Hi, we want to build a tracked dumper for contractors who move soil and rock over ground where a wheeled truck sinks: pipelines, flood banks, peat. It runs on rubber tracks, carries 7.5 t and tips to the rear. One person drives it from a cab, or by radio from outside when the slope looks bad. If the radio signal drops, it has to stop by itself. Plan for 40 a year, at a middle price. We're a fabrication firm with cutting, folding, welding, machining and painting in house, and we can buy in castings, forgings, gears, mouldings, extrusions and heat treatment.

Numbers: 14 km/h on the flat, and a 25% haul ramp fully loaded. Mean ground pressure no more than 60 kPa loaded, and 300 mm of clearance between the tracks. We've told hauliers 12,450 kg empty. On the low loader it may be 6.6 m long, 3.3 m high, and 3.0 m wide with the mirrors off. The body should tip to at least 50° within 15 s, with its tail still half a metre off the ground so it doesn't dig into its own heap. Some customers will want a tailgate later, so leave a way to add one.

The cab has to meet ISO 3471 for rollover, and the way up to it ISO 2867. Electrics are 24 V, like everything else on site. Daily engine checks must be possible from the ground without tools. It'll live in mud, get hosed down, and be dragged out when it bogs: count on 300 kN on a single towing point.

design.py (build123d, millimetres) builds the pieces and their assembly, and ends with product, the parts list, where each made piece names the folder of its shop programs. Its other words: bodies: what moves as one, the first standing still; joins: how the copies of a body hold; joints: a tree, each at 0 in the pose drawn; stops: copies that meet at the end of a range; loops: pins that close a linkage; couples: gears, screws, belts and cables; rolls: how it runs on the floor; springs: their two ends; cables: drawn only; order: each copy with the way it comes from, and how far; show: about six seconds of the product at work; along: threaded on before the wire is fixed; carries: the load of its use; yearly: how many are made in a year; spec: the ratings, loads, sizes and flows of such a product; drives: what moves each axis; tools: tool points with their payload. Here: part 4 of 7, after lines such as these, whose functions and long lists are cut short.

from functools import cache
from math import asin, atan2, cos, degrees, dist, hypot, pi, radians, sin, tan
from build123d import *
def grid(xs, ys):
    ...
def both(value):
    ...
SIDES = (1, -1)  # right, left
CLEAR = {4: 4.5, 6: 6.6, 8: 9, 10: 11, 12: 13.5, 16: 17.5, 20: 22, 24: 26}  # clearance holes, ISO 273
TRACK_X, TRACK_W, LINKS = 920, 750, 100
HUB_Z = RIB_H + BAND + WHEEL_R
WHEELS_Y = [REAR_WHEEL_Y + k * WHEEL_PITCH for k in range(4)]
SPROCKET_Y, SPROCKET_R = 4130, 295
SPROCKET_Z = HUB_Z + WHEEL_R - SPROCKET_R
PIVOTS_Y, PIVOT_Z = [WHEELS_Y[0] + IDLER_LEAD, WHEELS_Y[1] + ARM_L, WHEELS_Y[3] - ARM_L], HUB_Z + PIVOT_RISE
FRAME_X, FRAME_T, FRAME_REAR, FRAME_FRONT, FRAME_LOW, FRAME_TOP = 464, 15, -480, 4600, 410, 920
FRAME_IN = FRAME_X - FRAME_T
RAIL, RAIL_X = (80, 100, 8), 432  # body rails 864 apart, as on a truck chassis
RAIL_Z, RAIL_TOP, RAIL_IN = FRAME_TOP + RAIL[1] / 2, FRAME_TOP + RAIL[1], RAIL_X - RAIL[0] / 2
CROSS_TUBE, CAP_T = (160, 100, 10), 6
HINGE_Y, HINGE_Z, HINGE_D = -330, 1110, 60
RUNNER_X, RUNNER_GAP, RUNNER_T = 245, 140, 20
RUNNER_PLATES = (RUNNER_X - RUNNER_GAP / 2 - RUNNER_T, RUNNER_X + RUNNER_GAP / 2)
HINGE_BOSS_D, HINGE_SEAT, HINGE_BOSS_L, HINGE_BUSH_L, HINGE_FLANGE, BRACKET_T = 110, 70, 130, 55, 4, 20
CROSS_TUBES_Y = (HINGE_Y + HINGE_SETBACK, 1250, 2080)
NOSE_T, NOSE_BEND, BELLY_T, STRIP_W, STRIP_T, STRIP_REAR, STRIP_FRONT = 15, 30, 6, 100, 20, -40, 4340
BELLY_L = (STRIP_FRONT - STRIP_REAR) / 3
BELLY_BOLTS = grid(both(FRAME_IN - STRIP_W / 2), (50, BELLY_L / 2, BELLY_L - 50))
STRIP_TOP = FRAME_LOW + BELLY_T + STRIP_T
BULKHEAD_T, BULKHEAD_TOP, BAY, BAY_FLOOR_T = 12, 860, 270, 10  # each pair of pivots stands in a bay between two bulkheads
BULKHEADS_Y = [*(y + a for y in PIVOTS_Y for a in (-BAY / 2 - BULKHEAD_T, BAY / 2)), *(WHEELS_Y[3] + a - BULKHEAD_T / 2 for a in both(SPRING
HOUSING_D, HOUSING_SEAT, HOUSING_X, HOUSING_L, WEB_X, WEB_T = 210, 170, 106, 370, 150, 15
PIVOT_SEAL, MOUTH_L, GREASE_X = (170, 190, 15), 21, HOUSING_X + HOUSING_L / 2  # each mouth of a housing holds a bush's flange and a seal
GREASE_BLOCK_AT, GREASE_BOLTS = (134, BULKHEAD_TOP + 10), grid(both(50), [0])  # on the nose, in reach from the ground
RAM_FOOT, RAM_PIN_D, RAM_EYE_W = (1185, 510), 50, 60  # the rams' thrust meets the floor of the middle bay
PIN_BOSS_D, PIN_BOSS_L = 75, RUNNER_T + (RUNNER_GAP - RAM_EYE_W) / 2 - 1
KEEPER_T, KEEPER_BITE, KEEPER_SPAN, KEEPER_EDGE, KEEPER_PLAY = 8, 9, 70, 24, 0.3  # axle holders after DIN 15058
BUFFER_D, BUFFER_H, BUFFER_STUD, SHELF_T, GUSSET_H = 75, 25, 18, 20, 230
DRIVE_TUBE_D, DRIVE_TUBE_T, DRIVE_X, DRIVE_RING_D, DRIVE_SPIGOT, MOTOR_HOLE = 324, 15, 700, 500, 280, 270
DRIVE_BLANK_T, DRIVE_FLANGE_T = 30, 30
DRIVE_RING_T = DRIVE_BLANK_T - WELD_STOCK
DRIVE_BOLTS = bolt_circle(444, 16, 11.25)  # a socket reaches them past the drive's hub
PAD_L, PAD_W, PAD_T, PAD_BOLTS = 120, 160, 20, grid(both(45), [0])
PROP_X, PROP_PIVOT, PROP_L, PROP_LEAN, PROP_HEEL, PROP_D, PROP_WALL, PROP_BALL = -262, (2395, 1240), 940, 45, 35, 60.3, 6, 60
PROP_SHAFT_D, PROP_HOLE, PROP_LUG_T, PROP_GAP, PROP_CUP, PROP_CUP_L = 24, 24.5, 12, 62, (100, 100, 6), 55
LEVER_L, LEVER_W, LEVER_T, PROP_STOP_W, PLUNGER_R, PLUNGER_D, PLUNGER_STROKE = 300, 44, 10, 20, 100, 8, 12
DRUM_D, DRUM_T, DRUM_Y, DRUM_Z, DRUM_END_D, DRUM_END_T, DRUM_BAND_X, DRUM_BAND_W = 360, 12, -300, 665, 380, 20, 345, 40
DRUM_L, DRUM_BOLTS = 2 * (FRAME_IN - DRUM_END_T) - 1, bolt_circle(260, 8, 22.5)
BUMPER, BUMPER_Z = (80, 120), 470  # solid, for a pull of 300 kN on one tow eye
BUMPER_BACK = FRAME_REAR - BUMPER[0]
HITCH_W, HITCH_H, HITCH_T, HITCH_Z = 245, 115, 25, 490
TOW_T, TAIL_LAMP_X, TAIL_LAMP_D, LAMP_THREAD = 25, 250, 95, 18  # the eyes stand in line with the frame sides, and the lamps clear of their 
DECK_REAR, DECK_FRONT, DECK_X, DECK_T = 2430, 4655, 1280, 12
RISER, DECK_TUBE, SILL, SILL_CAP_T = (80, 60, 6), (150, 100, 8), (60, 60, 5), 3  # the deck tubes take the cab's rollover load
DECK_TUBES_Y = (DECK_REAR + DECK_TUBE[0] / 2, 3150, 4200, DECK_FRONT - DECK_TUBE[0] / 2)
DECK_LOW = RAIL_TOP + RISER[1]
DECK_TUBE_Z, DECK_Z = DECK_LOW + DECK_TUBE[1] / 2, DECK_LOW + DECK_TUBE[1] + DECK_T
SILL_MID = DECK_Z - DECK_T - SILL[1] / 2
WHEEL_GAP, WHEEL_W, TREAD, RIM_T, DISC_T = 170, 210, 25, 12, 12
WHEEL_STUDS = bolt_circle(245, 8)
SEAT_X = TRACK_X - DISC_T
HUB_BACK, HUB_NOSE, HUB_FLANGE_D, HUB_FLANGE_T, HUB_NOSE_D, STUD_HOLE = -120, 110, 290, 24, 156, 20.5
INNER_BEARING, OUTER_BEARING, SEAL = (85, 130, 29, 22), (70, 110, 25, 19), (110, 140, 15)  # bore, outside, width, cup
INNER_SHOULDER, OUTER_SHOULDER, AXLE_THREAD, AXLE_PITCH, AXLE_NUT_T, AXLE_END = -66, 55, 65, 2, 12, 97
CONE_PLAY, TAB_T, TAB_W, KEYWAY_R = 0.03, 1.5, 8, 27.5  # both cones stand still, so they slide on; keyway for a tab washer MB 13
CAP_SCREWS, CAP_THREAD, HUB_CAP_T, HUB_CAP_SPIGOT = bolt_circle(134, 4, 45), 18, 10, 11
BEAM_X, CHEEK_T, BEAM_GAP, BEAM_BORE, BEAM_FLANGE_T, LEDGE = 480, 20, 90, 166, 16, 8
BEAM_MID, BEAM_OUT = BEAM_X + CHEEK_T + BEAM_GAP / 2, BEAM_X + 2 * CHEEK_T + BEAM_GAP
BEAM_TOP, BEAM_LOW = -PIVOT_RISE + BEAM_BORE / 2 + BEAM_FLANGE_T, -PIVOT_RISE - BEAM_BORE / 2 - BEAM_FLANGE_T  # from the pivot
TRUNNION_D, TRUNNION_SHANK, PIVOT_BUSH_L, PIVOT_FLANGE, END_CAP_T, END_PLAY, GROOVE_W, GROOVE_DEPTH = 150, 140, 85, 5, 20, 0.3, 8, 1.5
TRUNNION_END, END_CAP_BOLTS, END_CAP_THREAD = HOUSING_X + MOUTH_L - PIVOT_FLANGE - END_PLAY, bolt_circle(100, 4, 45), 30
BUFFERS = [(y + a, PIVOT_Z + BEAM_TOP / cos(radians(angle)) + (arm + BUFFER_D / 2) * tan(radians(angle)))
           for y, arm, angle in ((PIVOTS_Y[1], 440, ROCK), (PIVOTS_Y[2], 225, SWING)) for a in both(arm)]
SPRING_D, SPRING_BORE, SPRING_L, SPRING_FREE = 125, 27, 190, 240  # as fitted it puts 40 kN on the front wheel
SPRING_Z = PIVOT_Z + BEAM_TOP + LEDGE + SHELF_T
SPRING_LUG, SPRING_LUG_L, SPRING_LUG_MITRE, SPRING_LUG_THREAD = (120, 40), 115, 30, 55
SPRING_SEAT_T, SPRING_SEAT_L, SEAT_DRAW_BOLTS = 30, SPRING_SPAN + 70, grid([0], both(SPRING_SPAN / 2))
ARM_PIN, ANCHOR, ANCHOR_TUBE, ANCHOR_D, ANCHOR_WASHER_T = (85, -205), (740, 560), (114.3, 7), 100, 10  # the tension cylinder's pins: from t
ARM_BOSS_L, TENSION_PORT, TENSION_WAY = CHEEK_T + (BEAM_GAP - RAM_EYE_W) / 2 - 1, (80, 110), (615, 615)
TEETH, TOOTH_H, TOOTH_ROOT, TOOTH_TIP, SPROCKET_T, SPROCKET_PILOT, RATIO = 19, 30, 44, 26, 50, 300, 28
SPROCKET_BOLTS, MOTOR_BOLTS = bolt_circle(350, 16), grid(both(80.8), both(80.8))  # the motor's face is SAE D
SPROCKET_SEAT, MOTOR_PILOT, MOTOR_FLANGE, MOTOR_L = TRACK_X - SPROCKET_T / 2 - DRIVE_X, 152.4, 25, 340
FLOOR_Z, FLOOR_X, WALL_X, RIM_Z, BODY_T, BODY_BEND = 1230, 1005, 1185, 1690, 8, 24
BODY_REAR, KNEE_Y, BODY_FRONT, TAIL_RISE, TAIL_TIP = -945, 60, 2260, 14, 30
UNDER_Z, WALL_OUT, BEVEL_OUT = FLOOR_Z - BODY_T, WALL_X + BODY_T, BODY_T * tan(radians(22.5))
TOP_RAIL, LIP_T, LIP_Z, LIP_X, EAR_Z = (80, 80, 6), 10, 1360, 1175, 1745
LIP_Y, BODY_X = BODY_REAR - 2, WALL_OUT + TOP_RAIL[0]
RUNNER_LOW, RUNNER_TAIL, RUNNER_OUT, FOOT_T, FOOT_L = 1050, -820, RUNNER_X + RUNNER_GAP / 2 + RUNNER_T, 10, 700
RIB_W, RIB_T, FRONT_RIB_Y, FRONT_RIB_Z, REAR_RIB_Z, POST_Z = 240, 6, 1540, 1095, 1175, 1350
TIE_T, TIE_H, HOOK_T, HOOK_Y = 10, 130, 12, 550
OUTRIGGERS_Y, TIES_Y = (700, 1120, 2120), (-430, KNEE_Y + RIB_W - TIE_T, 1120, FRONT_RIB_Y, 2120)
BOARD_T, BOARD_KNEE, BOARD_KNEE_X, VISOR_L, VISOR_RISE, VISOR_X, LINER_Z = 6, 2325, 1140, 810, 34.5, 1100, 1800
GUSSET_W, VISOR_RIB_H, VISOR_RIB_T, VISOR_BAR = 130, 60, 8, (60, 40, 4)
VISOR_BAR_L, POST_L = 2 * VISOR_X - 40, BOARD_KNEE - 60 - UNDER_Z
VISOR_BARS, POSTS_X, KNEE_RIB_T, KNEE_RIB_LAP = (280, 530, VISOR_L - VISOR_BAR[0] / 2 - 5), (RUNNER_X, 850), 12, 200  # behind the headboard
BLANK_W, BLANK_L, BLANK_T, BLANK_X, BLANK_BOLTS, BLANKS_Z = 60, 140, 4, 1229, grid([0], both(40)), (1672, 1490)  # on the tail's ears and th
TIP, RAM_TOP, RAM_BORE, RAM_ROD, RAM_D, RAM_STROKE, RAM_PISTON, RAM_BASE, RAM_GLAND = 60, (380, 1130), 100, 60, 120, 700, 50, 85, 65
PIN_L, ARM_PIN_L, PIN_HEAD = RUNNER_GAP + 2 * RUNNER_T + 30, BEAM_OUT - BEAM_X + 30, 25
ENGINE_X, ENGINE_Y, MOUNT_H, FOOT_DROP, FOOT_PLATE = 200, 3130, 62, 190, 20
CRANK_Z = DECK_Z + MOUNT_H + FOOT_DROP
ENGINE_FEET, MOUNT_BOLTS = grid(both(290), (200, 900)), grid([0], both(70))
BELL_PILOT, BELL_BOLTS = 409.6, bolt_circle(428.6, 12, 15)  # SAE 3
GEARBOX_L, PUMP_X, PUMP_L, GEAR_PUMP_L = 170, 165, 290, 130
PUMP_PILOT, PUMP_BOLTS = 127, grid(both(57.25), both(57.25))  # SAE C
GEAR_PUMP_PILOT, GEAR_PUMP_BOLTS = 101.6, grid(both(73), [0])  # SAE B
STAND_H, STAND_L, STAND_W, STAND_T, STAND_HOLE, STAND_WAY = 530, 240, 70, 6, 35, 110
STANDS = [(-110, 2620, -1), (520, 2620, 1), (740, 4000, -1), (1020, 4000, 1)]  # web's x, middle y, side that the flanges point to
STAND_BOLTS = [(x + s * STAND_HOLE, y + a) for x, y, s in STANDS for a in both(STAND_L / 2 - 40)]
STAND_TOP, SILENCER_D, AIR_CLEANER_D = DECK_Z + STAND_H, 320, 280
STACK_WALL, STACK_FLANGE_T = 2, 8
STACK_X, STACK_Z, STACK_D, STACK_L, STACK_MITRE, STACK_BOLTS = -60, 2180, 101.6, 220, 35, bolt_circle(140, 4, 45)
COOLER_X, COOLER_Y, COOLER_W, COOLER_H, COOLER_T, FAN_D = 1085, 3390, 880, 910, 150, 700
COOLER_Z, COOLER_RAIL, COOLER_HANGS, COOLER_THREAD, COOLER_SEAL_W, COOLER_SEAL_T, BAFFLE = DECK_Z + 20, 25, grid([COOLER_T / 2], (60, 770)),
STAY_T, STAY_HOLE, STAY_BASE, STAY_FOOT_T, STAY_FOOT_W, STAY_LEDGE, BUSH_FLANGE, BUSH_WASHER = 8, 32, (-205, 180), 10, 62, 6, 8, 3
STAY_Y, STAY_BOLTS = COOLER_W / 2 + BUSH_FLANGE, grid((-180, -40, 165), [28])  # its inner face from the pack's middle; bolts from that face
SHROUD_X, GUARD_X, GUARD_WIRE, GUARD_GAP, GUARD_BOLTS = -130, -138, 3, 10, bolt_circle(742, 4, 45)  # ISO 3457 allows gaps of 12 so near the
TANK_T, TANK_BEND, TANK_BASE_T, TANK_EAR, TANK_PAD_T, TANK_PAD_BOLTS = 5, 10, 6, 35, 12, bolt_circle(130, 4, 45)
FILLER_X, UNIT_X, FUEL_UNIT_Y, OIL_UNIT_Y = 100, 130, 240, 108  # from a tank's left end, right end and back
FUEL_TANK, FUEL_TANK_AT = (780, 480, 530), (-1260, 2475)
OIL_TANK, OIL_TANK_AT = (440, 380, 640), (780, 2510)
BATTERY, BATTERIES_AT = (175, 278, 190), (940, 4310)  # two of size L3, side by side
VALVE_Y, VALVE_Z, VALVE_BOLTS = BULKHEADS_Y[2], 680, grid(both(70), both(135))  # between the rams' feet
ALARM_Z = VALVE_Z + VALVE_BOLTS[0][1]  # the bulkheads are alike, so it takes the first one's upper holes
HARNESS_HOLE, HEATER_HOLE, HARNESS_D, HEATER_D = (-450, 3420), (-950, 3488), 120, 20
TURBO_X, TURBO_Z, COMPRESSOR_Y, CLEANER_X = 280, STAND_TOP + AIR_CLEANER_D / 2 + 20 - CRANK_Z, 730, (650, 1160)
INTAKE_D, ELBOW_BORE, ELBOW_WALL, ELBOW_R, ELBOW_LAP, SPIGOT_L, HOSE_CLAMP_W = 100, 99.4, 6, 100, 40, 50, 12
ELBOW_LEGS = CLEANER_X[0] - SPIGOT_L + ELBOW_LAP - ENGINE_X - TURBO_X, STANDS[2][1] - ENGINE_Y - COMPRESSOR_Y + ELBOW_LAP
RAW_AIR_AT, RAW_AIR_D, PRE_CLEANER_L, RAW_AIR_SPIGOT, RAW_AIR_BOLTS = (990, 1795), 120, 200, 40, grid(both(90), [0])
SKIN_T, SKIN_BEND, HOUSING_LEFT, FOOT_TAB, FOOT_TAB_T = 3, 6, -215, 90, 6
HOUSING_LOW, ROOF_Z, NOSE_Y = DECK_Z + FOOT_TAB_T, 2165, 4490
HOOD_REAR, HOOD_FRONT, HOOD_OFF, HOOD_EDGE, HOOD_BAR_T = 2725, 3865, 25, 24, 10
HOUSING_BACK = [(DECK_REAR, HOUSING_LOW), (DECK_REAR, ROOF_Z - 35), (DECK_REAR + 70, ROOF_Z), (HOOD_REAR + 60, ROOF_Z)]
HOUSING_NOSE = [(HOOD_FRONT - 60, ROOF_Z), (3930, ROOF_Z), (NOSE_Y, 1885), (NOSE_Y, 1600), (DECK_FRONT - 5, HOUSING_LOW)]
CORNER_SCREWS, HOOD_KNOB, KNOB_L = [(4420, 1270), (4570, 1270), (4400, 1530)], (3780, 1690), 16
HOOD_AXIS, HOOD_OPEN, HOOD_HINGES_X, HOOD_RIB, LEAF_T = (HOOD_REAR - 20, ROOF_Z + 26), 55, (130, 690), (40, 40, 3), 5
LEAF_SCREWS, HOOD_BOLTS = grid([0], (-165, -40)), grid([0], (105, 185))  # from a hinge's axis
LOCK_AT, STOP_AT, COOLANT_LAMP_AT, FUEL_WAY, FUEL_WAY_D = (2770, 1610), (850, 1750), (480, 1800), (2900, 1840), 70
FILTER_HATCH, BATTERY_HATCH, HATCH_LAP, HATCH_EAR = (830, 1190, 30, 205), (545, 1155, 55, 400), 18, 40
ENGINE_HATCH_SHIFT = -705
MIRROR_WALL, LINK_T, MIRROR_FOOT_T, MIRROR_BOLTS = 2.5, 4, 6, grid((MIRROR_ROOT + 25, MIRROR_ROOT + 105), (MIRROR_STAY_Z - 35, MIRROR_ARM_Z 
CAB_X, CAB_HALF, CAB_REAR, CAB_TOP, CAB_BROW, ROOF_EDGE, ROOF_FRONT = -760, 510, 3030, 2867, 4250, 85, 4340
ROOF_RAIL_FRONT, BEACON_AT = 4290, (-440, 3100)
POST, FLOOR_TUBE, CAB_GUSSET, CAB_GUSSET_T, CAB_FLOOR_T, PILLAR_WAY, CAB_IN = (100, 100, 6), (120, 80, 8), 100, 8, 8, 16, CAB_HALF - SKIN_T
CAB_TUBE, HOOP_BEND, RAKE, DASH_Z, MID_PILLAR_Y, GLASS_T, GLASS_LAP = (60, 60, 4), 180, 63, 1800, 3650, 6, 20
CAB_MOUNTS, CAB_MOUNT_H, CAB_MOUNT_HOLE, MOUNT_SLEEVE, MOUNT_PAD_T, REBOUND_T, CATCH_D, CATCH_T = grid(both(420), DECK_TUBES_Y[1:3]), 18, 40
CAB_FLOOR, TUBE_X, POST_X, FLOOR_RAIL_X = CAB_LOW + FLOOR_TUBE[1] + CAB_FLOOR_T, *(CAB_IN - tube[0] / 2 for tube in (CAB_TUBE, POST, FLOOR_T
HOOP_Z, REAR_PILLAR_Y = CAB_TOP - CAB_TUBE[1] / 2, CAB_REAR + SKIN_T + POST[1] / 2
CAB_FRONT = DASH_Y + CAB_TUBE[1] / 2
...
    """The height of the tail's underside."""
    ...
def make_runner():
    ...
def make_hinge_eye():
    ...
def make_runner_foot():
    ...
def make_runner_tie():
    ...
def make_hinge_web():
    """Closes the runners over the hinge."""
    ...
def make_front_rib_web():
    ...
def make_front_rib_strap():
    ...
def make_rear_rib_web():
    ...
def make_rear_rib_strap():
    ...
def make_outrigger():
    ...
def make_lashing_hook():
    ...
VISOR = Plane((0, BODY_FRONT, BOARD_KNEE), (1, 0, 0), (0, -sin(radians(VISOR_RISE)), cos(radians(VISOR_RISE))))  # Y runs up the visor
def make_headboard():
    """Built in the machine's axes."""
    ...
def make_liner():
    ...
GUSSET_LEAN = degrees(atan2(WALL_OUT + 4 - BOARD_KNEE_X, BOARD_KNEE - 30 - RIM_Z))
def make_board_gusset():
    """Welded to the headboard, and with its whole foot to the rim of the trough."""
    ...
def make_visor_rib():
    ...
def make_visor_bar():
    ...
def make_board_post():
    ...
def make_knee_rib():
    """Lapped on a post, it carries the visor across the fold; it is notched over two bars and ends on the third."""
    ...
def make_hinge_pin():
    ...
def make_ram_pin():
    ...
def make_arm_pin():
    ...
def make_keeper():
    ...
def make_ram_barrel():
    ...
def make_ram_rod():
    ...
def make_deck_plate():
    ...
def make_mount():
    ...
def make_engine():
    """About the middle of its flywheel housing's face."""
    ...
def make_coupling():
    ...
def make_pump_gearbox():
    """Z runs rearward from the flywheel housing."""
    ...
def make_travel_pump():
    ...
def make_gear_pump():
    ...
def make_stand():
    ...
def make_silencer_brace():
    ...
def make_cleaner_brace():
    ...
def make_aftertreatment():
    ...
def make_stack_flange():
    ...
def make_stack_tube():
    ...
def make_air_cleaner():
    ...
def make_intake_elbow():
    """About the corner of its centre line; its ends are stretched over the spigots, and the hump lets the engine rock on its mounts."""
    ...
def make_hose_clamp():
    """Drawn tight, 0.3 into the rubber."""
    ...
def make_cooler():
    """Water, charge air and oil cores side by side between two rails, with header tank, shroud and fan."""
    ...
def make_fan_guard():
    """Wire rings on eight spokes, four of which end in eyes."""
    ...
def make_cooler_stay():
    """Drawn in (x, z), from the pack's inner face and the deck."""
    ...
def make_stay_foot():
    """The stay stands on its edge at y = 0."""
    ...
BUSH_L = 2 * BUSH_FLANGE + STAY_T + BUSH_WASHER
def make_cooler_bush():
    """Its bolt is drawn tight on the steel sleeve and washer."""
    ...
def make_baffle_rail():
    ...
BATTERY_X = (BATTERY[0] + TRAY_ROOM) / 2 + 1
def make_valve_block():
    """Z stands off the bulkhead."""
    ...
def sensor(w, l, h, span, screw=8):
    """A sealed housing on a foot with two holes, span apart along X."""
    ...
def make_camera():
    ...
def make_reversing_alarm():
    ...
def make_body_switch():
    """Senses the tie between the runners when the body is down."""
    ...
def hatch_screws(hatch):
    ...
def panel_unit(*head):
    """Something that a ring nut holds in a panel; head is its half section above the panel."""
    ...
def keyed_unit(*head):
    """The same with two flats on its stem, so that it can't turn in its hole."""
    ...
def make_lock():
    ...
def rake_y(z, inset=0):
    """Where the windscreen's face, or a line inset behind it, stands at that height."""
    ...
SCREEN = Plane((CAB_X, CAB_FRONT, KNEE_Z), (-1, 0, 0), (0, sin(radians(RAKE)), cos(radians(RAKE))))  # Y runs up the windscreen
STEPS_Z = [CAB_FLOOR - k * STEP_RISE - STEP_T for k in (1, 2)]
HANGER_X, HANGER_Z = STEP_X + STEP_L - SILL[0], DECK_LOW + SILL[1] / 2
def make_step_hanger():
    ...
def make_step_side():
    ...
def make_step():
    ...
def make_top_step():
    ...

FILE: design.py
def make_step_bracket():
    """Hangs the top step's rear end from the sill and the deck."""
    inner, under, low = SILL[0] - DECK_X - STEP_X, DECK_Z - DECK_T, STEPS_Z[0] - 10
    return plate([(0, low, 8), (STEP_L, low, 8), (STEP_L, under), (inner, under), (inner, under - SILL[1]), (0, under - SILL[1])], STEP_T)


def make_footrest():
    return folded([(0, 0), (0, 30), (190, 150), (190, 0)], SKIN_T, SKIN_BEND, 560, (24, 1, grid((50, 112, 174), range(40, 540, 60))))


def make_console_side():
    w = CONSOLE_W / 2 - SKIN_T
    return folded([(w + 48, 0), (w, 0), (w, CONSOLE_H - 10)], SKIN_T, SKIN_BEND, CONSOLE_L, (CLEAR[8], 0, grid([20], (40, CONSOLE_L - 40))))


def make_console():
    w = CONSOLE_W / 2
    return folded(mirrored([(w, CONSOLE_H - 50), (w, CONSOLE_H)]), SKIN_T, SKIN_BEND, CONSOLE_L,
                  windows=[(1, keyed_hole(w, CONSOLE_Y + CONSOLE_L - y)) for y in (*CONTROLS_Y, KEY_Y, HEATER_CONTROL_Y)])


def make_seat():
    with BuildPart() as part:
        block(-180, 180, -247, 220, 0, 6, 15)
        block(-135, 135, -170, 170, 6, 280, 30)  # suspension
        with BuildSketch(Plane.YZ):
            add(outline([(-240, 280, 30), (260, 280, 40), (270, 410, 50), (-130, 390, 40), (-230, 980, 40), (-340, 970, 40)]))
        extrude(amount=240, both=True)
        with BuildSketch(Plane.YZ):
            add(outline([(-325, 950), (-255, 950), (-250, 1180, 35), (-350, 1180, 35)]))  # head rest
        extrude(amount=130, both=True)
        for s in SIDES:
            block(s * 260 - 30, s * 260 + 30, -250, 130, 590, 640, 20)  # arm rests
        bore(CLEAR[8], SEAT_BOLTS, 0, 6)
    return part.part


def make_joystick():
    return keyed_unit((45, 0), (45, 8), (14, 60), (14, 80), (21, 100), (19, 160), (30, 175), (30, 205, 15), (0, 210))


def make_display():
    with BuildPart() as part:
        add(keyed_unit((30, 0), (30, 8), (12, 12), (12, 140), (0, 140)))
        with Locations(Pos(0, 0, 180) * Rot(-20, 0, 0)):
            Box(165, 45, 115)
        rod(45, (0, -70, 0), (0, -70, 25))  # rotary controller
        block(-25, 25, -70, 0, 0, 6)
    return part.part


def make_key_switch():
    with BuildPart() as part:
        add(make_lock())
        block(-11, 11, -2, 2, 5, 32, 1.5)
    return part.part


def make_heater_control():
    """The ring sets the water valve, and the knob the blower."""
    return keyed_unit((24, 0), (24, 14, 3), (14, 14), (13, 32, 3), (0, 32))


def make_horn():
    return panel_unit((20, 0), (45, 12), (45, 34, 8), (0, 38))


def make_wiper_motor():
    """Two bolts through its ears take its torque."""
    with BuildPart() as part:
        add(panel_unit((40, 0), (40, 55, 10), (5.05, 55), (5.05, 10), (0, 10)))
        block(-WIPER_BOLTS[0][0] - 13, WIPER_BOLTS[0][0] + 13, -13, 13, 0, 5, 10)
        bore(CLEAR[8], WIPER_BOLTS, 0, 5)
    return part.part


def make_wiper_spindle():
    """Its nut draws the arm onto a knurled seat."""
    return turned([(0, 11), (5, 11), (5, WIPER_BOSS[0]), (4, WIPER_BOSS[0]), (4, WIPER_BOSS[1] + 11), (0, WIPER_BOSS[1] + 11)])


def make_wiper_arm():
    """With its blade; Y runs along it."""
    glass = GLASS_T - SKIN_T
    with BuildPart() as part:
        rod(26, *((0, 0, z) for z in WIPER_BOSS))
        with BuildSketch(Plane.YZ):
            add(outline([(0, 59), (60, 59), (495, glass + 14), (495, glass + 22), (60, 69), (0, 69)]))
        extrude(amount=5, both=True)
        block(-4, 4, 190, 790, glass + 0.1, glass + 16)
        bore(8, [(0, 0)], *WIPER_BOSS)
    return part.part


def make_washer_bottle():
    with BuildPart() as part:
        add(sensor(120, 120, 190, 150))
        rod(50, (0, 0, 190), (0, 0, 205))
    return part.part


def make_air_inlet():
    with BuildPart() as part:
        add(sensor(160, 100, 50, 2 * INLET_BOLTS[0][0]))
        rod(DUCT_D, (0, 0, 0), (0, 0, -20))
    return part.part


def make_escape_hammer():
    """In its holder; the toughened panes are the second way out."""
    with BuildPart() as part:
        block(-20, 20, -60, 60, 0, 8, 6)
        block(-11, 11, -90, 70, 8, 28, 8)
        rod(18, (-35, 72, 18), (35, 72, 18))
    return part.part


def make_climate_unit():
    return sensor(270, 280, 320, 300)


def make_controller():
    return sensor(210, 150, 50, 240)


def make_receiver():
    return sensor(90, 140, 60, 120)


def make_fuse_board():
    return plate(rounded(-BOARD_SIZE[0] / 2, BOARD_SIZE[0] / 2, -BOARD_SIZE[1] / 2, BOARD_SIZE[1] / 2, BOARD_CORNER), LAMINATE, (4.3, BOARD_HOLES))


def make_standoff():
    """Male to female, M4."""
    with BuildPart() as part:
        with BuildSketch():
            RegularPolygon(3.5, 6, major_radius=False)
        extrude(amount=BOARD_STANDOFF)
        rod(4, (0, 0, 0), (0, 0, -6))
        bore(4, [(0, 0)], 3, BOARD_STANDOFF)
    return part.part


def plug_cables(plug):
    """The diameter of each cable of a plug, and its height in the box."""
    return [(PLUG_CABLES.get(plug, 6), PLUG_Z + z) for z in (both(3.5) if plug in TWIN_PLUGS else [0])]


def make_fuse_box():
    """With a gland in line with each plug."""
    w, l, h = FUSE_BOX
    with BuildPart() as part:
        block(-w / 2 - 30, w / 2 + 30, -l / 2, l / 2, 0, 5, 10)
        block(-w / 2, w / 2, -l / 2, l / 2, 5, h, 10)
        block(4 - w / 2, w / 2 - 4, 4 - l / 2, l / 2 - 4, FUSE_BOX_BASE, h, 6, Mode.SUBTRACT)
        for x, y in LID_SCREWS:
            rod(16, (x, y, FUSE_BOX_BASE), (x, y, h))
        for plug, (x, edge) in BOARD_PLUGS.items():
            rod(PLUG_CABLES.get(plug, 6) + 9.5, (x, edge * l / 2, PLUG_Z), (x, edge * (l / 2 + 14), PLUG_Z))
            for d, z in plug_cables(plug):
                rod(d, (x, edge * (l / 2 - 5), z), (x, edge * (l / 2 + 14), z), Mode.SUBTRACT)
        bore(CLEAR[8], FUSE_BOX_BOLTS, 0, 5)
        bore(4, BOARD_HOLES, 1, FUSE_BOX_BASE)
        bore(4, LID_SCREWS, h - 12, h)
    return part.part


def make_box_lid():
    return plate(rounded(-FUSE_BOX[0] / 2, FUSE_BOX[0] / 2, -FUSE_BOX[1] / 2, FUSE_BOX[1] / 2, 10), LID_T, (CLEAR[4], LID_SCREWS))


def make_grommet(d, t, wall=8, lip=3):
    """For a hole of d in a sheet of t."""
    r = d / 2
    return turned([(r - wall, -5), (r - 1, -5), (r + lip, -1), (r + lip, 0), (r, 0), (r, t), (r + lip, t), (r + lip, t + 1), (r - 1, t + 5), (r - wall, t + 5)])


def floor_seal(*holes):
    """A grommet that is closed but for holes (diameter, centre)."""
    with BuildPart() as part:
        add(make_grommet(HARNESS_D, CAB_FLOOR_T))
        Cylinder(HARNESS_D / 2 - 1, CAB_FLOOR_T, align=BOTTOM)
        for d, spot in holes:
            bore(d, [spot], 0, CAB_FLOOR_T)
    return part.part


HEATER_HOSES = grid([0], both(12))


def make_cable_seal():
    return floor_seal(*((d, SLOTS[name]) for name, d in FLOOR_WAYS.items()))


def make_hose_seal():
    return floor_seal(*((HEATER_D, spot) for spot in HEATER_HOSES))


def make_tube_plug(d, wall):
    """Its soft ribs are 0.6 over the tube's bore."""
    r = d / 2 - wall + 0.3
    return turned([(0, -12), (r - 1, -12), (r, -10), (r, 0), (d / 2, 0), (d / 2, 4, 2), (0, 4)])


def make_beacon():
    return panel_unit((62, 0), (62, 25), (68, 30), (64, 118, 25), (0, 120))


def make_antenna():
    return panel_unit((45, 0), (42, 28, 15), (0, 32))


def make_head_lamp():
    return panel_unit((30, 0), (60, 35), (60, 62, 8), (0, 66))


# ---------------------------------------------------------------- places
def at(places, piece):
    return [place * piece for place in places]


def axis(origin, way, x_dir=None):
    """The piece's Z along way."""
    return Plane(origin, x_dir or ((0, 1, 0) if abs(way[0]) > 0.9 else (1, 0, 0)), way).location


def outward(x, y, z, sides=SIDES):
    """On each side, x from the middle, with the piece's Z pointing outward and its X forward."""
    return [axis((s * x, y, z), (s, 0, 0)) for s in sides]


def upright(x, t, y=0, z=0, sides=SIDES):
    """On each side a plate drawn in (y, z), from x to x + t off the middle."""
    return [axis((x if s > 0 else -x - t, y, z), (1, 0, 0)) for s in sides]


def across(y, t, x=0, z=0, side=1):
    """A plate drawn in (x, z), from y to y + t; side -1 turns it over to the left."""
    return axis((x, y + t * (side > 0), z), (0, -side, 0), (side, 0, 0))


def lengthwise(x, y, z):
    """A tube that runs forward, its width level."""
    return axis((x, y, z), (0, 1, 0), (-1, 0, 0))


def crosswise(x, y, z):
    """A tube, or a section drawn in (y, z), that runs to the right."""
    return axis((x, y, z), (1, 0, 0))


def on(places, spots, z=0, flip=False):
    """For each place, its spots (x, y) at height z; flip points the piece's Z the other way."""
    return [place * Pos(x, y, z) * Rot(180 * flip, 0, 0) for place in places for x, y in spots]


def lift(places, z, flip=False):
    return on(places, [(0, 0)], z, flip)


if __name__ == "__main__":
    pivots = [axis((0, y, PIVOT_Z), (s, 0, 0), (0, s, 0)) for s in SIDES for y in PIVOTS_Y]  # Z outward from the middle, Y up
    hinges = [axis((s * RUNNER_X, HINGE_Y, HINGE_Z), (1, 0, 0)) for s in SIDES]
    ram_feet = [axis((s * RUNNER_X, *RAM_FOOT), (1, 0, 0)) for s in SIDES]
    boss_seats = (RUNNER_GAP / 2 + RUNNER_T - PIN_BOSS_L, -RUNNER_GAP / 2 - RUNNER_T)
    drives = outward(DRIVE_X, SPROCKET_Y, SPROCKET_Z)
    drum = crosswise(0, DRUM_Y, DRUM_Z)
    bellies = [Pos(0, STRIP_REAR + k * BELLY_L, FRAME_LOW) for k in range(3)]
    buffers = [(s, y, z) for s in SIDES for y, z in BUFFERS]
    springs = [Pos(s * BEAM_MID, WHEELS_Y[3], SPRING_Z) for s in SIDES]
    anchors = outward(0, *ANCHOR)
    forward = lambda x, y, z: axis((x, y, z), (0, 1, 0))
    rearward = lambda x, y, z: axis((x, y, z), (0, -1, 0))
    grease_block, alarm = forward(GREASE_BLOCK_AT[0], FRAME_FRONT + NOSE_T, GREASE_BLOCK_AT[1]), rearward(0, BULKHEADS_Y[0], ALARM_Z)
    pads = [Pos(s * RUNNER_X, CROSS_TUBES_Y[2], RAIL_TOP) for s in SIDES]
    prop_pivot = crosswise(0, *PROP_PIVOT)
    plunger = axis((LEVER_X, PROP_PIVOT[0], PROP_PIVOT[1] + PLUNGER_R), (-1, 0, 0))
    hubs = [axis((s * SEAT_X, y, HUB_Z), (s, 0, 0)) for s in SIDES for y in WHEELS_Y]
    wheels = [p * Pos(0, 0, DISC_T) * Rot(a, 0, 0) for p in hubs for a in (180, 0)]  # inner, outer
    idler_arms, beams, arms = ([Pos(s * BEAM_MID, y, PIVOT_Z) for s in SIDES] for y in PIVOTS_Y)
    outer_cheeks, inner_cheeks = ([upright(x, CHEEK_T, y, PIVOT_Z) for y in PIVOTS_Y] for x in (BEAM_OUT - CHEEK_T, BEAM_X))
    spring_seats = [p * Rot(0, 0, 90 - 90 * s) * Pos(0, 0, SPRING_L) for p, s in zip(springs, SIDES)]
    adjusters = [axis((s * BEAM_MID, *ANCHOR), (0, arm_pin()[0] - ANCHOR[0], arm_pin()[1] - ANCHOR[1])) for s in SIDES]
    runners = [p for s in SIDES for x in RUNNER_PLATES for p in upright(x, RUNNER_T, sides=[s])]
    ram_tops = [axis((s * RUNNER_X, *RAM_TOP), (1, 0, 0)) for s in SIDES]
    rams = [axis((s * RUNNER_X, *RAM_FOOT), (0, RAM_TOP[0] - RAM_FOOT[0], RAM_TOP[1] - RAM_FOOT[1])) for s in SIDES]
    # each pin at its keeper's face, with Z pointing out and Y up
    hinge_pins = [axis((s * RUNNER_OUT, HINGE_Y, HINGE_Z), (s, 0, 0), (0, s, 0)) for s in SIDES]
    ram_pins = [*(axis((s * RUNNER_PLATES[0], *RAM_FOOT), (-s, 0, 0), (0, -s, 0)) for s in SIDES), *(axis((s * RUNNER_OUT, *RAM_TOP), (s, 0, 0), (0, s, 0)) for s in SIDES)]
    arm_pins = [axis((s * BEAM_OUT, *arm_pin()), (s, 0, 0), (0, s, 0)) for s in SIDES]
    keepers = [p * Pos(0, d / 2 - KEEPER_BITE + KEEPER_EDGE) for pins, d in ((hinge_pins, HINGE_D), (ram_pins, RAM_PIN_D), (arm_pins, HINGE_D)) for p in pins]
    blanks = [rearward(x, y, z) for y, z in zip((LIP_Y - LIP_T, KNEE_Y), BLANKS_Z) for x in both(BLANK_X)]
    left_bevel = facet_plane([(-x, y, z) for x, y, z in TAIL_BEVEL])
    visor_under = VISOR.location * Pos(0, 0, -BOARD_T)
    visor_skew = degrees(atan2(BOARD_KNEE_X - VISOR_X, VISOR_L - 30))
    deck = lambda spots, z=0: [Pos(x, y, DECK_Z + z) for x, y in spots]
    engine = Pos(ENGINE_X, ENGINE_Y, CRANK_Z)
    gearbox = engine * Rot(90, 0, 0)
    pumps = on([gearbox], grid(both(PUMP_X), [0]), GEARBOX_L)
    mounts, cab_mounts = on(deck([(ENGINE_X, ENGINE_Y)]), ENGINE_FEET), on(deck([(CAB_X, 0)]), CAB_MOUNTS)
    stack = Pos(STACK_X, STANDS[0][1], STACK_Z) * Rot(0, 0, -90)
    elbow = Pos(ENGINE_X + TURBO_X, STANDS[2][1], CRANK_Z + TURBO_Z)
    cooler, baffle_x = Pos(COOLER_X, COOLER_Y, COOLER_Z), DECK_X - SKIN_T - BAFFLE[0] / 2
    cooler_bushes = [cooler * axis((x, s * COOLER_W / 2, z), (0, s, 0)) for s in SIDES for x, z in COOLER_HANGS]
    fan_guard = cooler * axis((GUARD_X, 0, COOLER_H / 2), (-1, 0, 0))
    outlet = stack * Rot(0, 0, -30) * Pos(0, 0, STACK_FLANGE_T)  # it blows away from the cab
    fuel_tank, oil_tank = deck([FUEL_TANK_AT, OIL_TANK_AT], TANK_BASE_T)
    tank_tops = lambda x: [place * Pos(x % size[0], y, size[2]) for place, size, y in ((fuel_tank, FUEL_TANK, FUEL_UNIT_Y), (oil_tank, OIL_TANK, OIL_UNIT_Y))]
    tank_pads = lift(tank_tops(-UNIT_X), TANK_PAD_T)
    tank_wall = lambda spots: [oil_tank * axis((8, *spot), (-1, 0, 0)) for spot in spots]
    valve = rearward(0, VALVE_Y, VALVE_Z)
    trays = [Pos(*BATTERIES_AT, DECK_Z) * Rot(0, 0, a) * Pos(BATTERY_X, 0) for a in (0, 180)]
    sensors = [Pos(0, HINGE_Y, RAIL_TOP), Pos(0, TIES_Y[-1], RAIL_TOP)]
    side_wall = lambda spots, x: [crosswise(x, y, z) for y, z in spots]
    mirror_bolts = [forward(x, NOSE_Y, z) for x, z in MIRROR_BOLTS]
    hatches = [Pos(0, *HOUSING_BACK[2]), axis((0, *HOUSING_NOSE[3]), (0, HOUSING_NOSE[3][1] - HOUSING_NOSE[4][1], HOUSING_NOSE[4][0] - HOUSING_NOSE[3][0]))]
    cover_screws = [*side_wall(CORNER_SCREWS, DECK_X), *on(hatches[:1], hatch_screws(FILTER_HATCH)), *on(hatches[1:], hatch_screws(BATTERY_HATCH))]
    engine_hatch = hatches[1] * Pos(ENGINE_HATCH_SHIFT, 0, 0)
    hatch_knobs = on([engine_hatch], hatch_screws(BATTERY_HATCH))
    hood_hinges = [Pos(x, *HOOD_AXIS) for x in HOOD_HINGES_X]
    leaf_screws, hood_bolts = (on(hood_hinges, spots, ROOF_Z - HOOD_AXIS[1]) for spots in (LEAF_SCREWS, HOOD_BOLTS))
    behind = lambda screws: lift([Location((a.position + b.position) / 2, a.orientation) for a, b in zip(screws[::2], screws[1::2])], -SKIN_T - HOOD_BAR_T)
    lock, outer_stop = crosswise(DECK_X, *LOCK_AT), forward(STOP_AT[0], NOSE_Y, STOP_AT[1]) * Rot(0, 0, 90)
    coolant_lamp = forward(COOLANT_LAMP_AT[0], NOSE_Y, COOLANT_LAMP_AT[1])
    engine_inlet = forward(RAW_AIR_AT[0], NOSE_Y, RAW_AIR_AT[1])
    cab = Pos(CAB_X, 0, 0)
    floor = lambda spots, z=0: [Pos(CAB_X + x, y, CAB_FLOOR + z) for x, y in spots]
    cab_side = lambda x: crosswise(CAB_X + x, 0, 0)
    door_x = -CAB_HALF - DOOR_GAP - DOOR_T
    door_hinges = [cab * Pos(*DOOR_HINGE, z) for z in DOOR_HINGES_Z]
    roof = [Pos(CAB_X + x, y, CAB_TOP + SKIN_T) for x, y in (BEACON_AT, ANTENNA_AT)]
    controls = floor([(CONSOLE_X, y) for y in CONTROLS_Y], CONSOLE_H + SKIN_T)
    head_lamps = [forward(CAB_X + x, CAB_FRONT + SKIN_T, z) for x, z in HEAD_LAMPS]
    latches = [crosswise(CAB_X + door_x + DOOR_T + DOOR_FRAME_T, *LATCH_AT), axis((CAB_X - CAB_HALF, *CATCH_AT), (-1, 0, 0), (0, -1, 0))]
    swung_shut = cab * Pos(*DOOR_HINGE) * Rot(0, 0, -DOOR_OPEN) * Pos(*DOOR_HINGE).inverse() * cab.inverse()
    holder = axis((CAB_X - CAB_HALF, *HOLDER_AT), (1, 0, 0))
    portals_y = (REAR_PILLAR_Y, MID_PILLAR_Y)
    gussets = [axis((CAB_X + s * PORTAL_BEAM_L / 2, y + a - s * up * CAB_GUSSET_T / 2, z), (0, s * up, 0), (-s, 0, 0))
               for s in SIDES for y in portals_y for up, z in ((1, CAB_FLOOR), (-1, CAB_TOP - POST[1])) for a in both(POST[1] / 2 - 2 * POST[2] - CAB_GUSSET_T / 2)]
    key, heater_control = floor(grid([CONSOLE_X], (KEY_Y, HEATER_CONTROL_Y)), CONSOLE_H + SKIN_T)
    horn = forward(CAB_X + HORN_AT[0], CAB_FRONT + SKIN_T, HORN_AT[1])
    wiper = SCREEN.location * Pos(0, WIPER_UP, SKIN_T)
    fuse_box, inlet = axis((CAB_X + CAB_IN, *FUSE_BOX_AT), (-1, 0, 0)), rearward(CAB_X + INLET_AT[0], CAB_REAR, INLET_AT[1])
    wall_bolts = on([fuse_box], FUSE_BOX_BOLTS) + on([inlet], INLET_BOLTS)
    cab_mirror = Pos(CAB_X - CAB_HALF, rake_y(2050, 25), 2050)
    assembly = Compound(children=[
        *at(upright(FRAME_IN, FRAME_T), make_frame_side()),  # Frame side
        *at([lengthwise(s * RAIL_X, FRAME_REAR, RAIL_Z) for s in SIDES], make_frame_rail()),  # Frame rail
        *at([lengthwise(s * RAIL_X, DECK_REAR, RAIL_TOP + RISER[1] / 2) for s in SIDES], make_riser()),  # Riser
        *at([across(y, CAP_T, s * RAIL_X, RAIL_Z) for s in SIDES for y in (FRAME_REAR - CAP_T, FRAME_FRONT)], make_rail_cap()),  # Rail cap
        *at([across(y, CAP_T, s * RAIL_X, RAIL_TOP + RISER[1] / 2) for s in SIDES for y in (DECK_REAR - CAP_T, FRAME_FRONT)], make_riser_cap()),  # Riser cap
        crosswise(-RAIL_IN, CROSS_TUBES_Y[0], RAIL_Z) * make_rear_cross_tube(),  # Rear cross tube-1
        crosswise(-RAIL_IN, CROSS_TUBES_Y[1], RAIL_Z) * make_cross_tube(),  # Cross tube-1
        crosswise(-RAIL_IN, CROSS_TUBES_Y[2], RAIL_Z) * make_rest_tube(),  # Rest tube-1
        crosswise(-FRAME_X, 0, 0) * make_nose_plate(),  # Nose plate-1
        *at([Pos(s * (FRAME_IN - STRIP_W / 2), STRIP_REAR, FRAME_LOW + BELLY_T) for s in SIDES], make_belly_strip()),  # Belly strip
        *at(bellies, make_belly_plate()),  # Belly plate
        *at(on(bellies, BELLY_BOLTS, flip=True), make_bolt(12, 25)),  # Belly bolt
        *at([across(y, BULKHEAD_T) for y in BULKHEADS_Y], make_bulkhead()),  # Bulkhead
        *at([across(SPROCKET_Y + y, DRIVE_TUBE_T) for y in (-DRIVE_TUBE_D / 2, DRIVE_TUBE_D / 2 - DRIVE_TUBE_T)], make_drive_bulkhead()),  # Drive bulkhead
        *at([Pos(0, y, STRIP_TOP) for y in PIVOTS_Y], make_bay_floor()),  # Bay floor
        *at(lift(pivots, WEB_X), make_pivot_web()),  # Pivot web
        *at(lift(pivots, HOUSING_X), make_pivot_housing()),  # Pivot housing
        *at([Pos(s * FRAME_X, y, z + BUFFER_H) * Rot(0, 0, 90 - 90 * s) for s, y, z in buffers], make_buffer_shelf()),  # Buffer shelf
        *at([across(y - SHELF_T / 2, SHELF_T, s * FRAME_X, z + BUFFER_H + SHELF_T, s) for s, y, z in buffers], make_buffer_gusset()),  # Buffer gusset
        *at([p * Rot(0, 0, 90) * Pos(0, 0, -SHELF_T) for p in springs], make_spring_plate()),  # Spring plate

        *at([p * Pos(-SPRING_LUG_HOLE, 0) for p in on(spring_seats, SEAT_DRAW_BOLTS, -SPRING_LUG_L)], make_spring_lug()),  # Spring lug
        *at(spring_seats, make_spring_seat()),  # Spring seat
        *at(on(spring_seats, SEAT_DRAW_BOLTS, SPRING_SEAT_T), make_bolt(20, 80)),  # Draw bolt
        *at(lift(springs, SPRING_L, flip=True) + springs, make_cap_screw(16, 25)),  # Spring screw
        *at(springs, make_arm_spring()),  # Arm spring
        crosswise(-FRAME_IN, *ANCHOR) * make_anchor_tube(),  # Anchor tube-1
        *at(anchors, make_anchor_stud()),  # Anchor stud
        *at(lift(anchors, ANCHOR_END), make_anchor_washer()),  # Anchor washer
        *at(lift(anchors, ANCHOR_END + ANCHOR_WASHER_T), make_bolt(16, 35)),  # Anchor bolt
        *at(lift(drives, FRAME_X - DRIVE_X), make_drive_tube()),  # Drive tube
        *at(drives, make_drive_ring()),  # Drive ring
        *at([p * Pos(0, 0, z) for p in ram_feet for z in (RUNNER_GAP / 2, -RUNNER_GAP / 2 - RUNNER_T)], make_ram_lug()),  # Ram lug
        *at([p * Pos(0, 0, z) for p in ram_feet for z in boss_seats], make_pin_boss()),  # Pin boss
        *at([p * Pos(0, 0, z - BRACKET_T / 2) for p in hinges for z in both(42)], make_hinge_bracket()),  # Hinge bracket
        *at(lift(hinges, -HINGE_BOSS_L / 2), make_hinge_boss()),  # Hinge boss
        *at([p * Rot(a, 0, 0) * Pos(0, 0, HINGE_BOSS_L / 2) for p in hinges for a in (0, 180)], make_hinge_bush()),  # Hinge bush
        *at([rearward(s * RUNNER_X, HINGE_Y - HINGE_BOSS_D / 2, HINGE_Z) for s in SIDES], make_grease_nipple()),  # Grease nipple
        *at([Pos(s * GREASE_X, y, PIVOT_Z + HOUSING_D / 2) for s in SIDES for y in PIVOTS_Y], make_line_fitting()),  # Line fitting
        grease_block * make_grease_block(),  # Grease block-1
        *at(on([grease_block], GREASE_BOLTS, 5), make_bolt(8, 16)),  # Grease block bolt
        crosswise(-FRAME_X, FRAME_REAR - BUMPER[0] / 2, BUMPER_Z) * make_bumper(),  # Bumper-1
        across(BUMPER_BACK - HITCH_T, HITCH_T, 0, HITCH_Z) * make_hitch_plate(),  # Hitch plate-1
        *at([*upright(FRAME_X - TOW_T, TOW_T, BUMPER_BACK, BUMPER_Z), *(Pos(0, FRAME_FRONT + NOSE_T, 790) * Rot(0, 0, 180) * p for p in upright(FRAME_X - TOW_T, TOW_T))], make_tow_eye()),  # Tow eye
        *at([axis((x, BUMPER_BACK, BUMPER_Z), (0, -1, 0)) for x in both(TAIL_LAMP_X)], make_tail_lamp()),  # Tail lamp
        drum * Pos(0, 0, -DRUM_L / 2) * make_drum_shell(),  # Drum shell-1
        *at(outward(DRUM_L / 2, DRUM_Y, DRUM_Z), make_drum_end()),  # Drum end
        *at(outward(DRUM_BAND_X, DRUM_Y, DRUM_Z), make_drum_band()),  # Drum band
        *at(on(outward(FRAME_X, DRUM_Y, DRUM_Z), DRUM_BOLTS), make_bolt(16, 40)),  # Drum bolt
        *at([crosswise(SILL[0] - DECK_X, y, DECK_TUBE_Z) for y in DECK_TUBES_Y], make_deck_tube()),  # Deck tube
        *at([p for y in DECK_TUBES_Y for p in upright(DECK_X - SILL[0], SILL_CAP_T, y, DECK_LOW)], make_deck_tube_cap()),  # Deck tube cap
        *at([lengthwise(s * (DECK_X - SILL[0] / 2), DECK_REAR, SILL_MID) for s in SIDES], make_sill()),  # Sill
        lengthwise(HANGER_X, DECK_FRONT, HANGER_Z) * make_step_hanger(),  # Step hanger-1
        *at([*(across(y, SILL_CAP_T, s * (DECK_X - SILL[0] / 2), SILL_MID) for s in SIDES for y in (DECK_REAR - SILL_CAP_T, DECK_FRONT)), across(DECK_FRONT + HANGER_L, SILL_CAP_T, HANGER_X, HANGER_Z)], make_sill_cap()),  # Sill cap
        *at([across(y, STEP_T, STEP_X) for y in (STEP_Y, STEP_Y + STEP_T + STEP_W)], make_step_side()),  # Step side
        *at([Pos(STEP_X, STEP_Y + STEP_T, z) for z in STEPS_Z], make_step()),  # Step
        across(STEP_Y - TOP_STEP_W - STEP_T, STEP_T, STEP_X) * make_step_bracket(),  # Step bracket-1
        Pos(STEP_X, STEP_Y - TOP_STEP_W, STEPS_Z[0]) * make_top_step(),  # Top step-1
        *at([crosswise(s * TRACK_X, 0, 0) for s in SIDES], make_track()),  # Track
        *at(wheels, make_wheel_disc()),  # Wheel disc
        *at(lift(wheels, WHEEL_GAP / 2), make_wheel_rim()),  # Wheel rim
        *at(lift(wheels, WHEEL_GAP / 2), make_wheel_tread()),  # Wheel tread
        *at(hubs, make_hub()),  # Hub
        *at(on(hubs, WHEEL_STUDS, -HUB_FLANGE_T), make_wheel_stud()),  # Wheel stud
        *at(on(hubs, WHEEL_STUDS, 2 * DISC_T), make_wheel_nut()),  # Wheel nut
        *at(lift(hubs, INNER_SHOULDER, flip=True), make_cup(INNER_BEARING)),  # Inner cup
        *at(lift(hubs, INNER_SHOULDER, flip=True), make_cone(INNER_BEARING)),  # Inner cone
        *at(lift(hubs, OUTER_SHOULDER), make_cup(OUTER_BEARING)),  # Outer cup
        *at(lift(hubs, OUTER_SHOULDER), make_cone(OUTER_BEARING)),  # Outer cone
        *at(lift(hubs, HUB_BACK), make_hub_seal()),  # Hub seal
        *at(lift(hubs, NUT_SEAT), make_tab_washer()),  # Tab washer
        *at(lift(hubs, NUT_SEAT + TAB_T), make_axle_nut()),  # Axle nut
        *at(lift(hubs, HUB_NOSE), make_hub_cap()),  # Hub cap
        *at(lift(hubs, HUB_NOSE + sum(HUB_CAP_GROOVE[1:]) / 2), make_cap_ring()),  # Cap ring
        *at(on(hubs, CAP_SCREWS, HUB_NOSE + HUB_CAP_T), make_bolt(8, 25)),  # Cap bolt
        *at(hubs, make_stub_axle()),  # Stub axle
        *at(lift(hubs, AXLE_SHOULDER), make_cone_spacer()),  # Cone spacer
        *at(lift(hubs, AXLE_NECK), make_axle_sleeve()),  # Axle sleeve
        *at(outer_cheeks[0], make_idler_cheek()),  # Idler cheek
        *at(inner_cheeks[0], make_inner_idler_cheek()),  # Inner idler cheek
        *at([p * crosswise(x, *ARM_PIN) for p in idler_arms for x in (BEAM_GAP / 2 + CHEEK_T - ARM_BOSS_L, -BEAM_GAP / 2 - CHEEK_T)], make_arm_boss()),  # Arm boss
        *at(outer_cheeks[1], make_beam_cheek()),  # Beam cheek
        *at(inner_cheeks[1], make_inner_beam_cheek()),  # Inner beam cheek
        *at([p * Pos(0, 0, z) for p in beams for z in (BEAM_TOP - BEAM_FLANGE_T, BEAM_LOW)], make_beam_flange()),  # Beam flange
        *at(outer_cheeks[2], make_arm_cheek()),  # Arm cheek
        *at(inner_cheeks[2], make_inner_arm_cheek()),  # Inner arm cheek
        *at(lift(arms, BEAM_TOP - BEAM_FLANGE_T), make_arm_top()),  # Arm top
        *at(lift(arms, BEAM_LOW), make_arm_bottom()),  # Arm bottom
        *at(adjusters, make_adjuster_barrel()),  # Adjuster barrel
        *at(adjusters, make_adjuster_rod()),  # Adjuster rod
        *at(lift(arm_pins, PIN_HEAD - ARM_PIN_L), make_arm_pin()),  # Arm pin
        *at(pivots, make_trunnion()),  # Trunnion
        *at([p * Pos(0, 0, z) * Rot(a, 0, 0) for p in pivots for z, a in ((HOUSING_X + HOUSING_L - MOUTH_L, 0), (HOUSING_X + MOUTH_L, 180))], make_pivot_bush()),  # Pivot bush
        *at([p * Pos(0, 0, z) for p in pivots for z in (HOUSING_X + HOUSING_L - PIVOT_SEAL[2], HOUSING_X)], make_pivot_seal()),  # Pivot seal
        *at(lift(pivots, TRUNNION_END, flip=True), make_end_cap()),  # End cap
        *at(on(pivots, END_CAP_BOLTS, TRUNNION_END - END_CAP_T, flip=True), make_bolt(16, 45)),  # End cap bolt
        *at([Pos(s * BEAM_MID, y, z) for s, y, z in buffers], make_buffer()),  # Buffer
        *at(upright(TRACK_X - SPROCKET_T / 2, SPROCKET_T, SPROCKET_Y, SPROCKET_Z), make_sprocket()),  # Sprocket
        *at(on(drives, SPROCKET_BOLTS, SPROCKET_SEAT + SPROCKET_T), make_bolt(20, 80)),  # Sprocket bolt
        *at(drives, make_drive_spindle()),  # Drive spindle
        *at(drives, make_drive_hub()),  # Drive hub
        *at(drives, make_drive_sun()),  # Drive sun
        *at(on(drives, DRIVE_BOLTS, DRIVE_RING_T + DRIVE_FLANGE_T), make_bolt(20, 55)),  # Drive bolt
        *at(drives, make_travel_motor()),  # Travel motor
        *at(drives, make_motor_shaft()),  # Motor shaft
        *at(on(drives, MOTOR_BOLTS, -MOTOR_FLANGE, flip=True), make_cap_screw(20, 55)),  # Motor screw
        across(KNEE_Y, BODY_FRONT - KNEE_Y) * make_trough(),  # Trough-1
        facet_plane(TAIL_FLOOR).location * make_tail_floor(),  # Tail floor-1
        *at([facet_plane(TAIL_BEVEL).location, left_bevel.location * Pos(0, 0, BODY_T) * Rot(180, 0, 0)], make_tail_bevel()),  # Tail bevel
        *at(upright(WALL_X, BODY_T), make_tail_side()),  # Tail side
        across(LIP_Y - LIP_T, LIP_T) * make_tail_lip(),  # Tail lip-1
        *at([lengthwise(s * (BODY_X - TOP_RAIL[0] / 2), LIP_Y, RIM_Z - TOP_RAIL[1] / 2) for s in SIDES], make_top_rail()),  # Top rail
        *at(runners, make_runner()),  # Runner
        *at([Pos(s * RUNNER_X, BODY_FRONT - 60, RUNNER_LOW - FOOT_T) for s in SIDES], make_runner_foot()),  # Runner foot
        *at([across(y, TIE_T, 0, max(UNDER_Z, under_tail(y + TIE_T))) for y in TIES_Y], make_runner_tie()),  # Runner tie
        *at([across(TIES_Y[0], TIE_T, s * RUNNER_X, under_tail(TIES_Y[0] + TIE_T)) for s in SIDES], make_hinge_web()),  # Hinge web
        *at([p * Pos(0, 0, z) for p in ram_tops for z in boss_seats], make_pin_boss()),  # Eye boss
        *at([p * Pos(HINGE_Y, HINGE_Z) for p in runners], make_hinge_eye()),  # Hinge eye
        *at([across(y, RIB_T, side=s) for s in SIDES for y in (FRONT_RIB_Y, FRONT_RIB_Y + RIB_W - RIB_T)], make_front_rib_web()),  # Front rib web
        *at([across(FRONT_RIB_Y, RIB_W, side=s) for s in SIDES], make_front_rib_strap()),  # Front rib strap
        *at([across(y, RIB_T, side=s) for s in SIDES for y in (KNEE_Y, KNEE_Y + RIB_W - RIB_T)], make_rear_rib_web()),  # Rear rib web
        *at([across(KNEE_Y, RIB_W, side=s) for s in SIDES], make_rear_rib_strap()),  # Rear rib strap
        *at([across(y, TIE_T, side=s) for s in SIDES for y in OUTRIGGERS_Y], make_outrigger()),  # Outrigger
        *at(upright(FLOOR_X - 25, HOOK_T, HOOK_Y, UNDER_Z), make_lashing_hook()),  # Lashing hook
        Pos() * make_headboard(),  # Headboard-1
        across(BODY_FRONT - BOARD_T, BOARD_T) * make_liner(),  # Liner-1
        *at([Pos(s * (WALL_X + BODY_T / 2), BODY_FRONT, RIM_Z + BOARD_T / 2 * sin(radians(GUSSET_LEAN))) * Rot(0, -s * GUSSET_LEAN, 0) * crosswise(-BOARD_T / 2, 0, 0) for s in SIDES], make_board_gusset()),  # Board gusset
        *at([visor_under * Pos(s * (BOARD_KNEE_X - VISOR_RIB_T / 2 - 1), 0) * Rot(0, 0, s * visor_skew) * crosswise(-VISOR_RIB_T / 2, -2, 0) for s in SIDES], make_visor_rib()),  # Visor rib
        *at([visor_under * crosswise(-VISOR_BAR_L / 2, y, -VISOR_BAR[1] / 2) for y in VISOR_BARS], make_visor_bar()),  # Visor bar
        *at([Pos(s * x, BODY_FRONT + BOARD_T + TOP_RAIL[1] / 2, UNDER_Z) for x in POSTS_X for s in SIDES], make_board_post()),  # Board post
        *at([p for x in POSTS_X for p in upright(x - TOP_RAIL[0] / 2 - KNEE_RIB_T, KNEE_RIB_T)], make_knee_rib()),  # Knee rib
        *at(blanks, make_blanking_plate()),  # Blanking plate
        *at(on(blanks, BLANK_BOLTS, BLANK_T), make_bolt(10, 16)),  # Blanking bolt
        *at(lift(hinge_pins, PIN_HEAD - PIN_L), make_hinge_pin()),  # Hinge pin
        *at(lift(ram_pins, PIN_HEAD - PIN_L), make_ram_pin()),  # Ram pin
        *at(keepers, make_keeper()),  # Keeper
        *at(on(keepers, grid(both(KEEPER_SPAN / 2), [0]), KEEPER_T), make_bolt(10, 25)),  # Keeper bolt
        *at(rams, make_ram_barrel()),  # Ram barrel
        *at(rams, make_ram_rod()),  # Ram rod
        Pos(0, 0, DECK_Z - DECK_T) * make_deck_plate(),  # Deck plate-1
        *at(pads, make_body_pad()),  # Body pad
        *at(on(pads, PAD_BOLTS, PAD_T - 10), make_cap_screw(8, 20)),  # Pad screw
        Pos(PROP_X, *PROP_PIVOT) * make_prop(),  # Prop-1
        Pos(PROP_X, PROP_PIVOT[0], PROP_PIVOT[1] + PROP_L) * make_prop_ball(),  # Prop ball-1
        Pos(PROP_X, PROP_CUP_Y, RUNNER_LOW - FOOT_T - PROP_CUP_L) * make_prop_cup(),  # Prop cup-1
        *at([prop_pivot * Pos(0, 0, PROP_X + x) for x in (PROP_GAP / 2, -PROP_GAP / 2 - PROP_LUG_T)], make_prop_lug()),  # Prop lug
        prop_pivot * Pos(0, 0, PROP_SHAFT_X[0]) * make_prop_shaft(),  # Prop shaft-1
        prop_pivot * Pos(0, 0, LEVER_X) * make_prop_lever(),  # Prop lever-1
        prop_pivot * Pos(0, 0, -DECK_X - PROP_LUG_T) * make_prop_quadrant(),  # Prop quadrant-1
        *at([prop_pivot * Rot(0, 0, a) * Pos(u, 0, -DECK_X - 2 * PROP_LUG_T) for a, u in ((0, LEVER_W / 2), (PROP_LEAN, -LEVER_W / 2 - PROP_STOP_W))], make_prop_stop()),  # Prop stop
        plunger * make_plunger(),  # Plunger-1
        plunger * make_plunger_pin(),  # Plunger pin-1
        rearward(PROP_X, PROP_PIVOT[0] - PROP_D / 2, PROP_PIVOT[1]) * make_bolt(8, 75),  # Prop bolt-1
        forward(PROP_X, PROP_PIVOT[0] + PROP_D / 2, PROP_PIVOT[1]) * make_lock_nut(8),  # Prop nut-1
        sensors[0] * make_camera(),  # Camera-1
        sensors[1] * make_body_switch(),  # Body switch-1
        *at(on(sensors, grid(both(40), [0]), 5), make_bolt(8, 16)),  # Sensor bolt
        alarm * make_reversing_alarm(),  # Reversing alarm-1
        *at(on([alarm], grid(both(VALVE_BOLTS[0][0]), [0]), 5), make_bolt(10, 16)),  # Alarm bolt
        valve * make_valve_block(),  # Valve block-1
        *at(on([valve], VALVE_BOLTS, 10), make_bolt(10, 25)),  # Valve bolt
        *at(mounts, make_mount()),  # Mount
        *at(on(mounts, MOUNT_BOLTS, 5), make_bolt(10, 16)),  # Mount bolt
        engine * make_engine(),  # Engine-1
        *at(lift(mounts, MOUNT_H + FOOT_PLATE), make_bolt(16, 50)),  # Engine bolt
        gearbox * make_coupling(),  # Coupling-1
        gearbox * make_pump_gearbox(),  # Pump gearbox-1
        *at(on([gearbox], BELL_BOLTS, 15), make_bolt(10, 35)),  # Bell bolt
        *at(pumps, make_travel_pump()),  # Travel pump
        *at(lift(pumps, PUMP_L), make_gear_pump()),  # Gear pump
        *at(on(pumps, PUMP_BOLTS, 20) + on(pumps, GEAR_PUMP_BOLTS, PUMP_L + 20), make_bolt(12, 40)),  # Pump bolt
        *at([across(y - STAND_L / 2, STAND_L, x, DECK_Z, s) for x, y, s in STANDS], make_stand()),  # Stand
        across(STANDS[0][1] - STAND_L / 2 - STAND_T, STAND_T, (STANDS[0][0] + STANDS[1][0]) / 2, DECK_Z + STAND_H / 2) * make_silencer_brace(),  # Silencer brace-1
        across(STANDS[2][1] + STAND_L / 2, STAND_T, (STANDS[2][0] + STANDS[3][0]) / 2, DECK_Z + STAND_H / 2) * make_cleaner_brace(),  # Cleaner brace-1
        *at(deck(STAND_BOLTS, STAND_T), make_bolt(10, 16)),  # Stand bolt
        *at(lift(deck(STAND_BOLTS), STAND_H - STAND_T, flip=True), make_bolt(10, 25)),  # Can bolt
        Pos(0, STANDS[0][1], STAND_TOP) * make_aftertreatment(),  # Aftertreatment-1
        stack * make_stack_flange(),  # Stack flange-1
        *at([outlet, outlet * Pos(0, 0, STACK_L) * Rot(0, 180 - 2 * STACK_MITRE, 0) * Rot(0, 0, 180) * Pos(0, 0, -STACK_L)], make_stack_tube()),  # Stack tube
        *at(on([stack], STACK_BOLTS, STACK_FLANGE_T), make_bolt(8, 20)),  # Stack bolt
        Pos(0, STANDS[2][1], STAND_TOP) * make_air_cleaner(),  # Air cleaner-1
        elbow * make_intake_elbow(),  # Intake elbow-1
        *at([elbow * crosswise(ELBOW_LEGS[0] - ELBOW_LAP / 2, 0, 0), elbow * rearward(0, ELBOW_LAP / 2 - ELBOW_LEGS[1], 0)], make_hose_clamp()),  # Hose clamp
        cooler * make_cooler(),  # Cooler-1
        fan_guard * make_fan_guard(),  # Fan guard-1
        *at(on([fan_guard], GUARD_BOLTS, GUARD_WIRE), make_bolt(8, 16)),  # Guard bolt
        *at([across(COOLER_Y + y, STAY_T, COOLER_X, DECK_Z) for y in (STAY_Y, -STAY_Y - STAY_T)], make_cooler_stay()),  # Cooler stay

        *at([Pos(COOLER_X, COOLER_Y + STAY_Y, DECK_Z + STAY_FOOT_T) * Rot(180, 0, 0), Pos(COOLER_X, COOLER_Y - STAY_Y, DECK_Z)], make_stay_foot()),  # Stay foot
        *at(cooler_bushes, make_cooler_bush()),  # Cooler bush
        *at(lift(cooler_bushes, BUSH_L), make_bolt(12, 45)),  # Bush bolt
        *at([lengthwise(baffle_x, COOLER_Y - COOLER_W / 2, COOLER_Z + z) for z in (BAFFLE[1] / 2, COOLER_H - BAFFLE[1] / 2)], make_baffle_rail()),  # Baffle rail
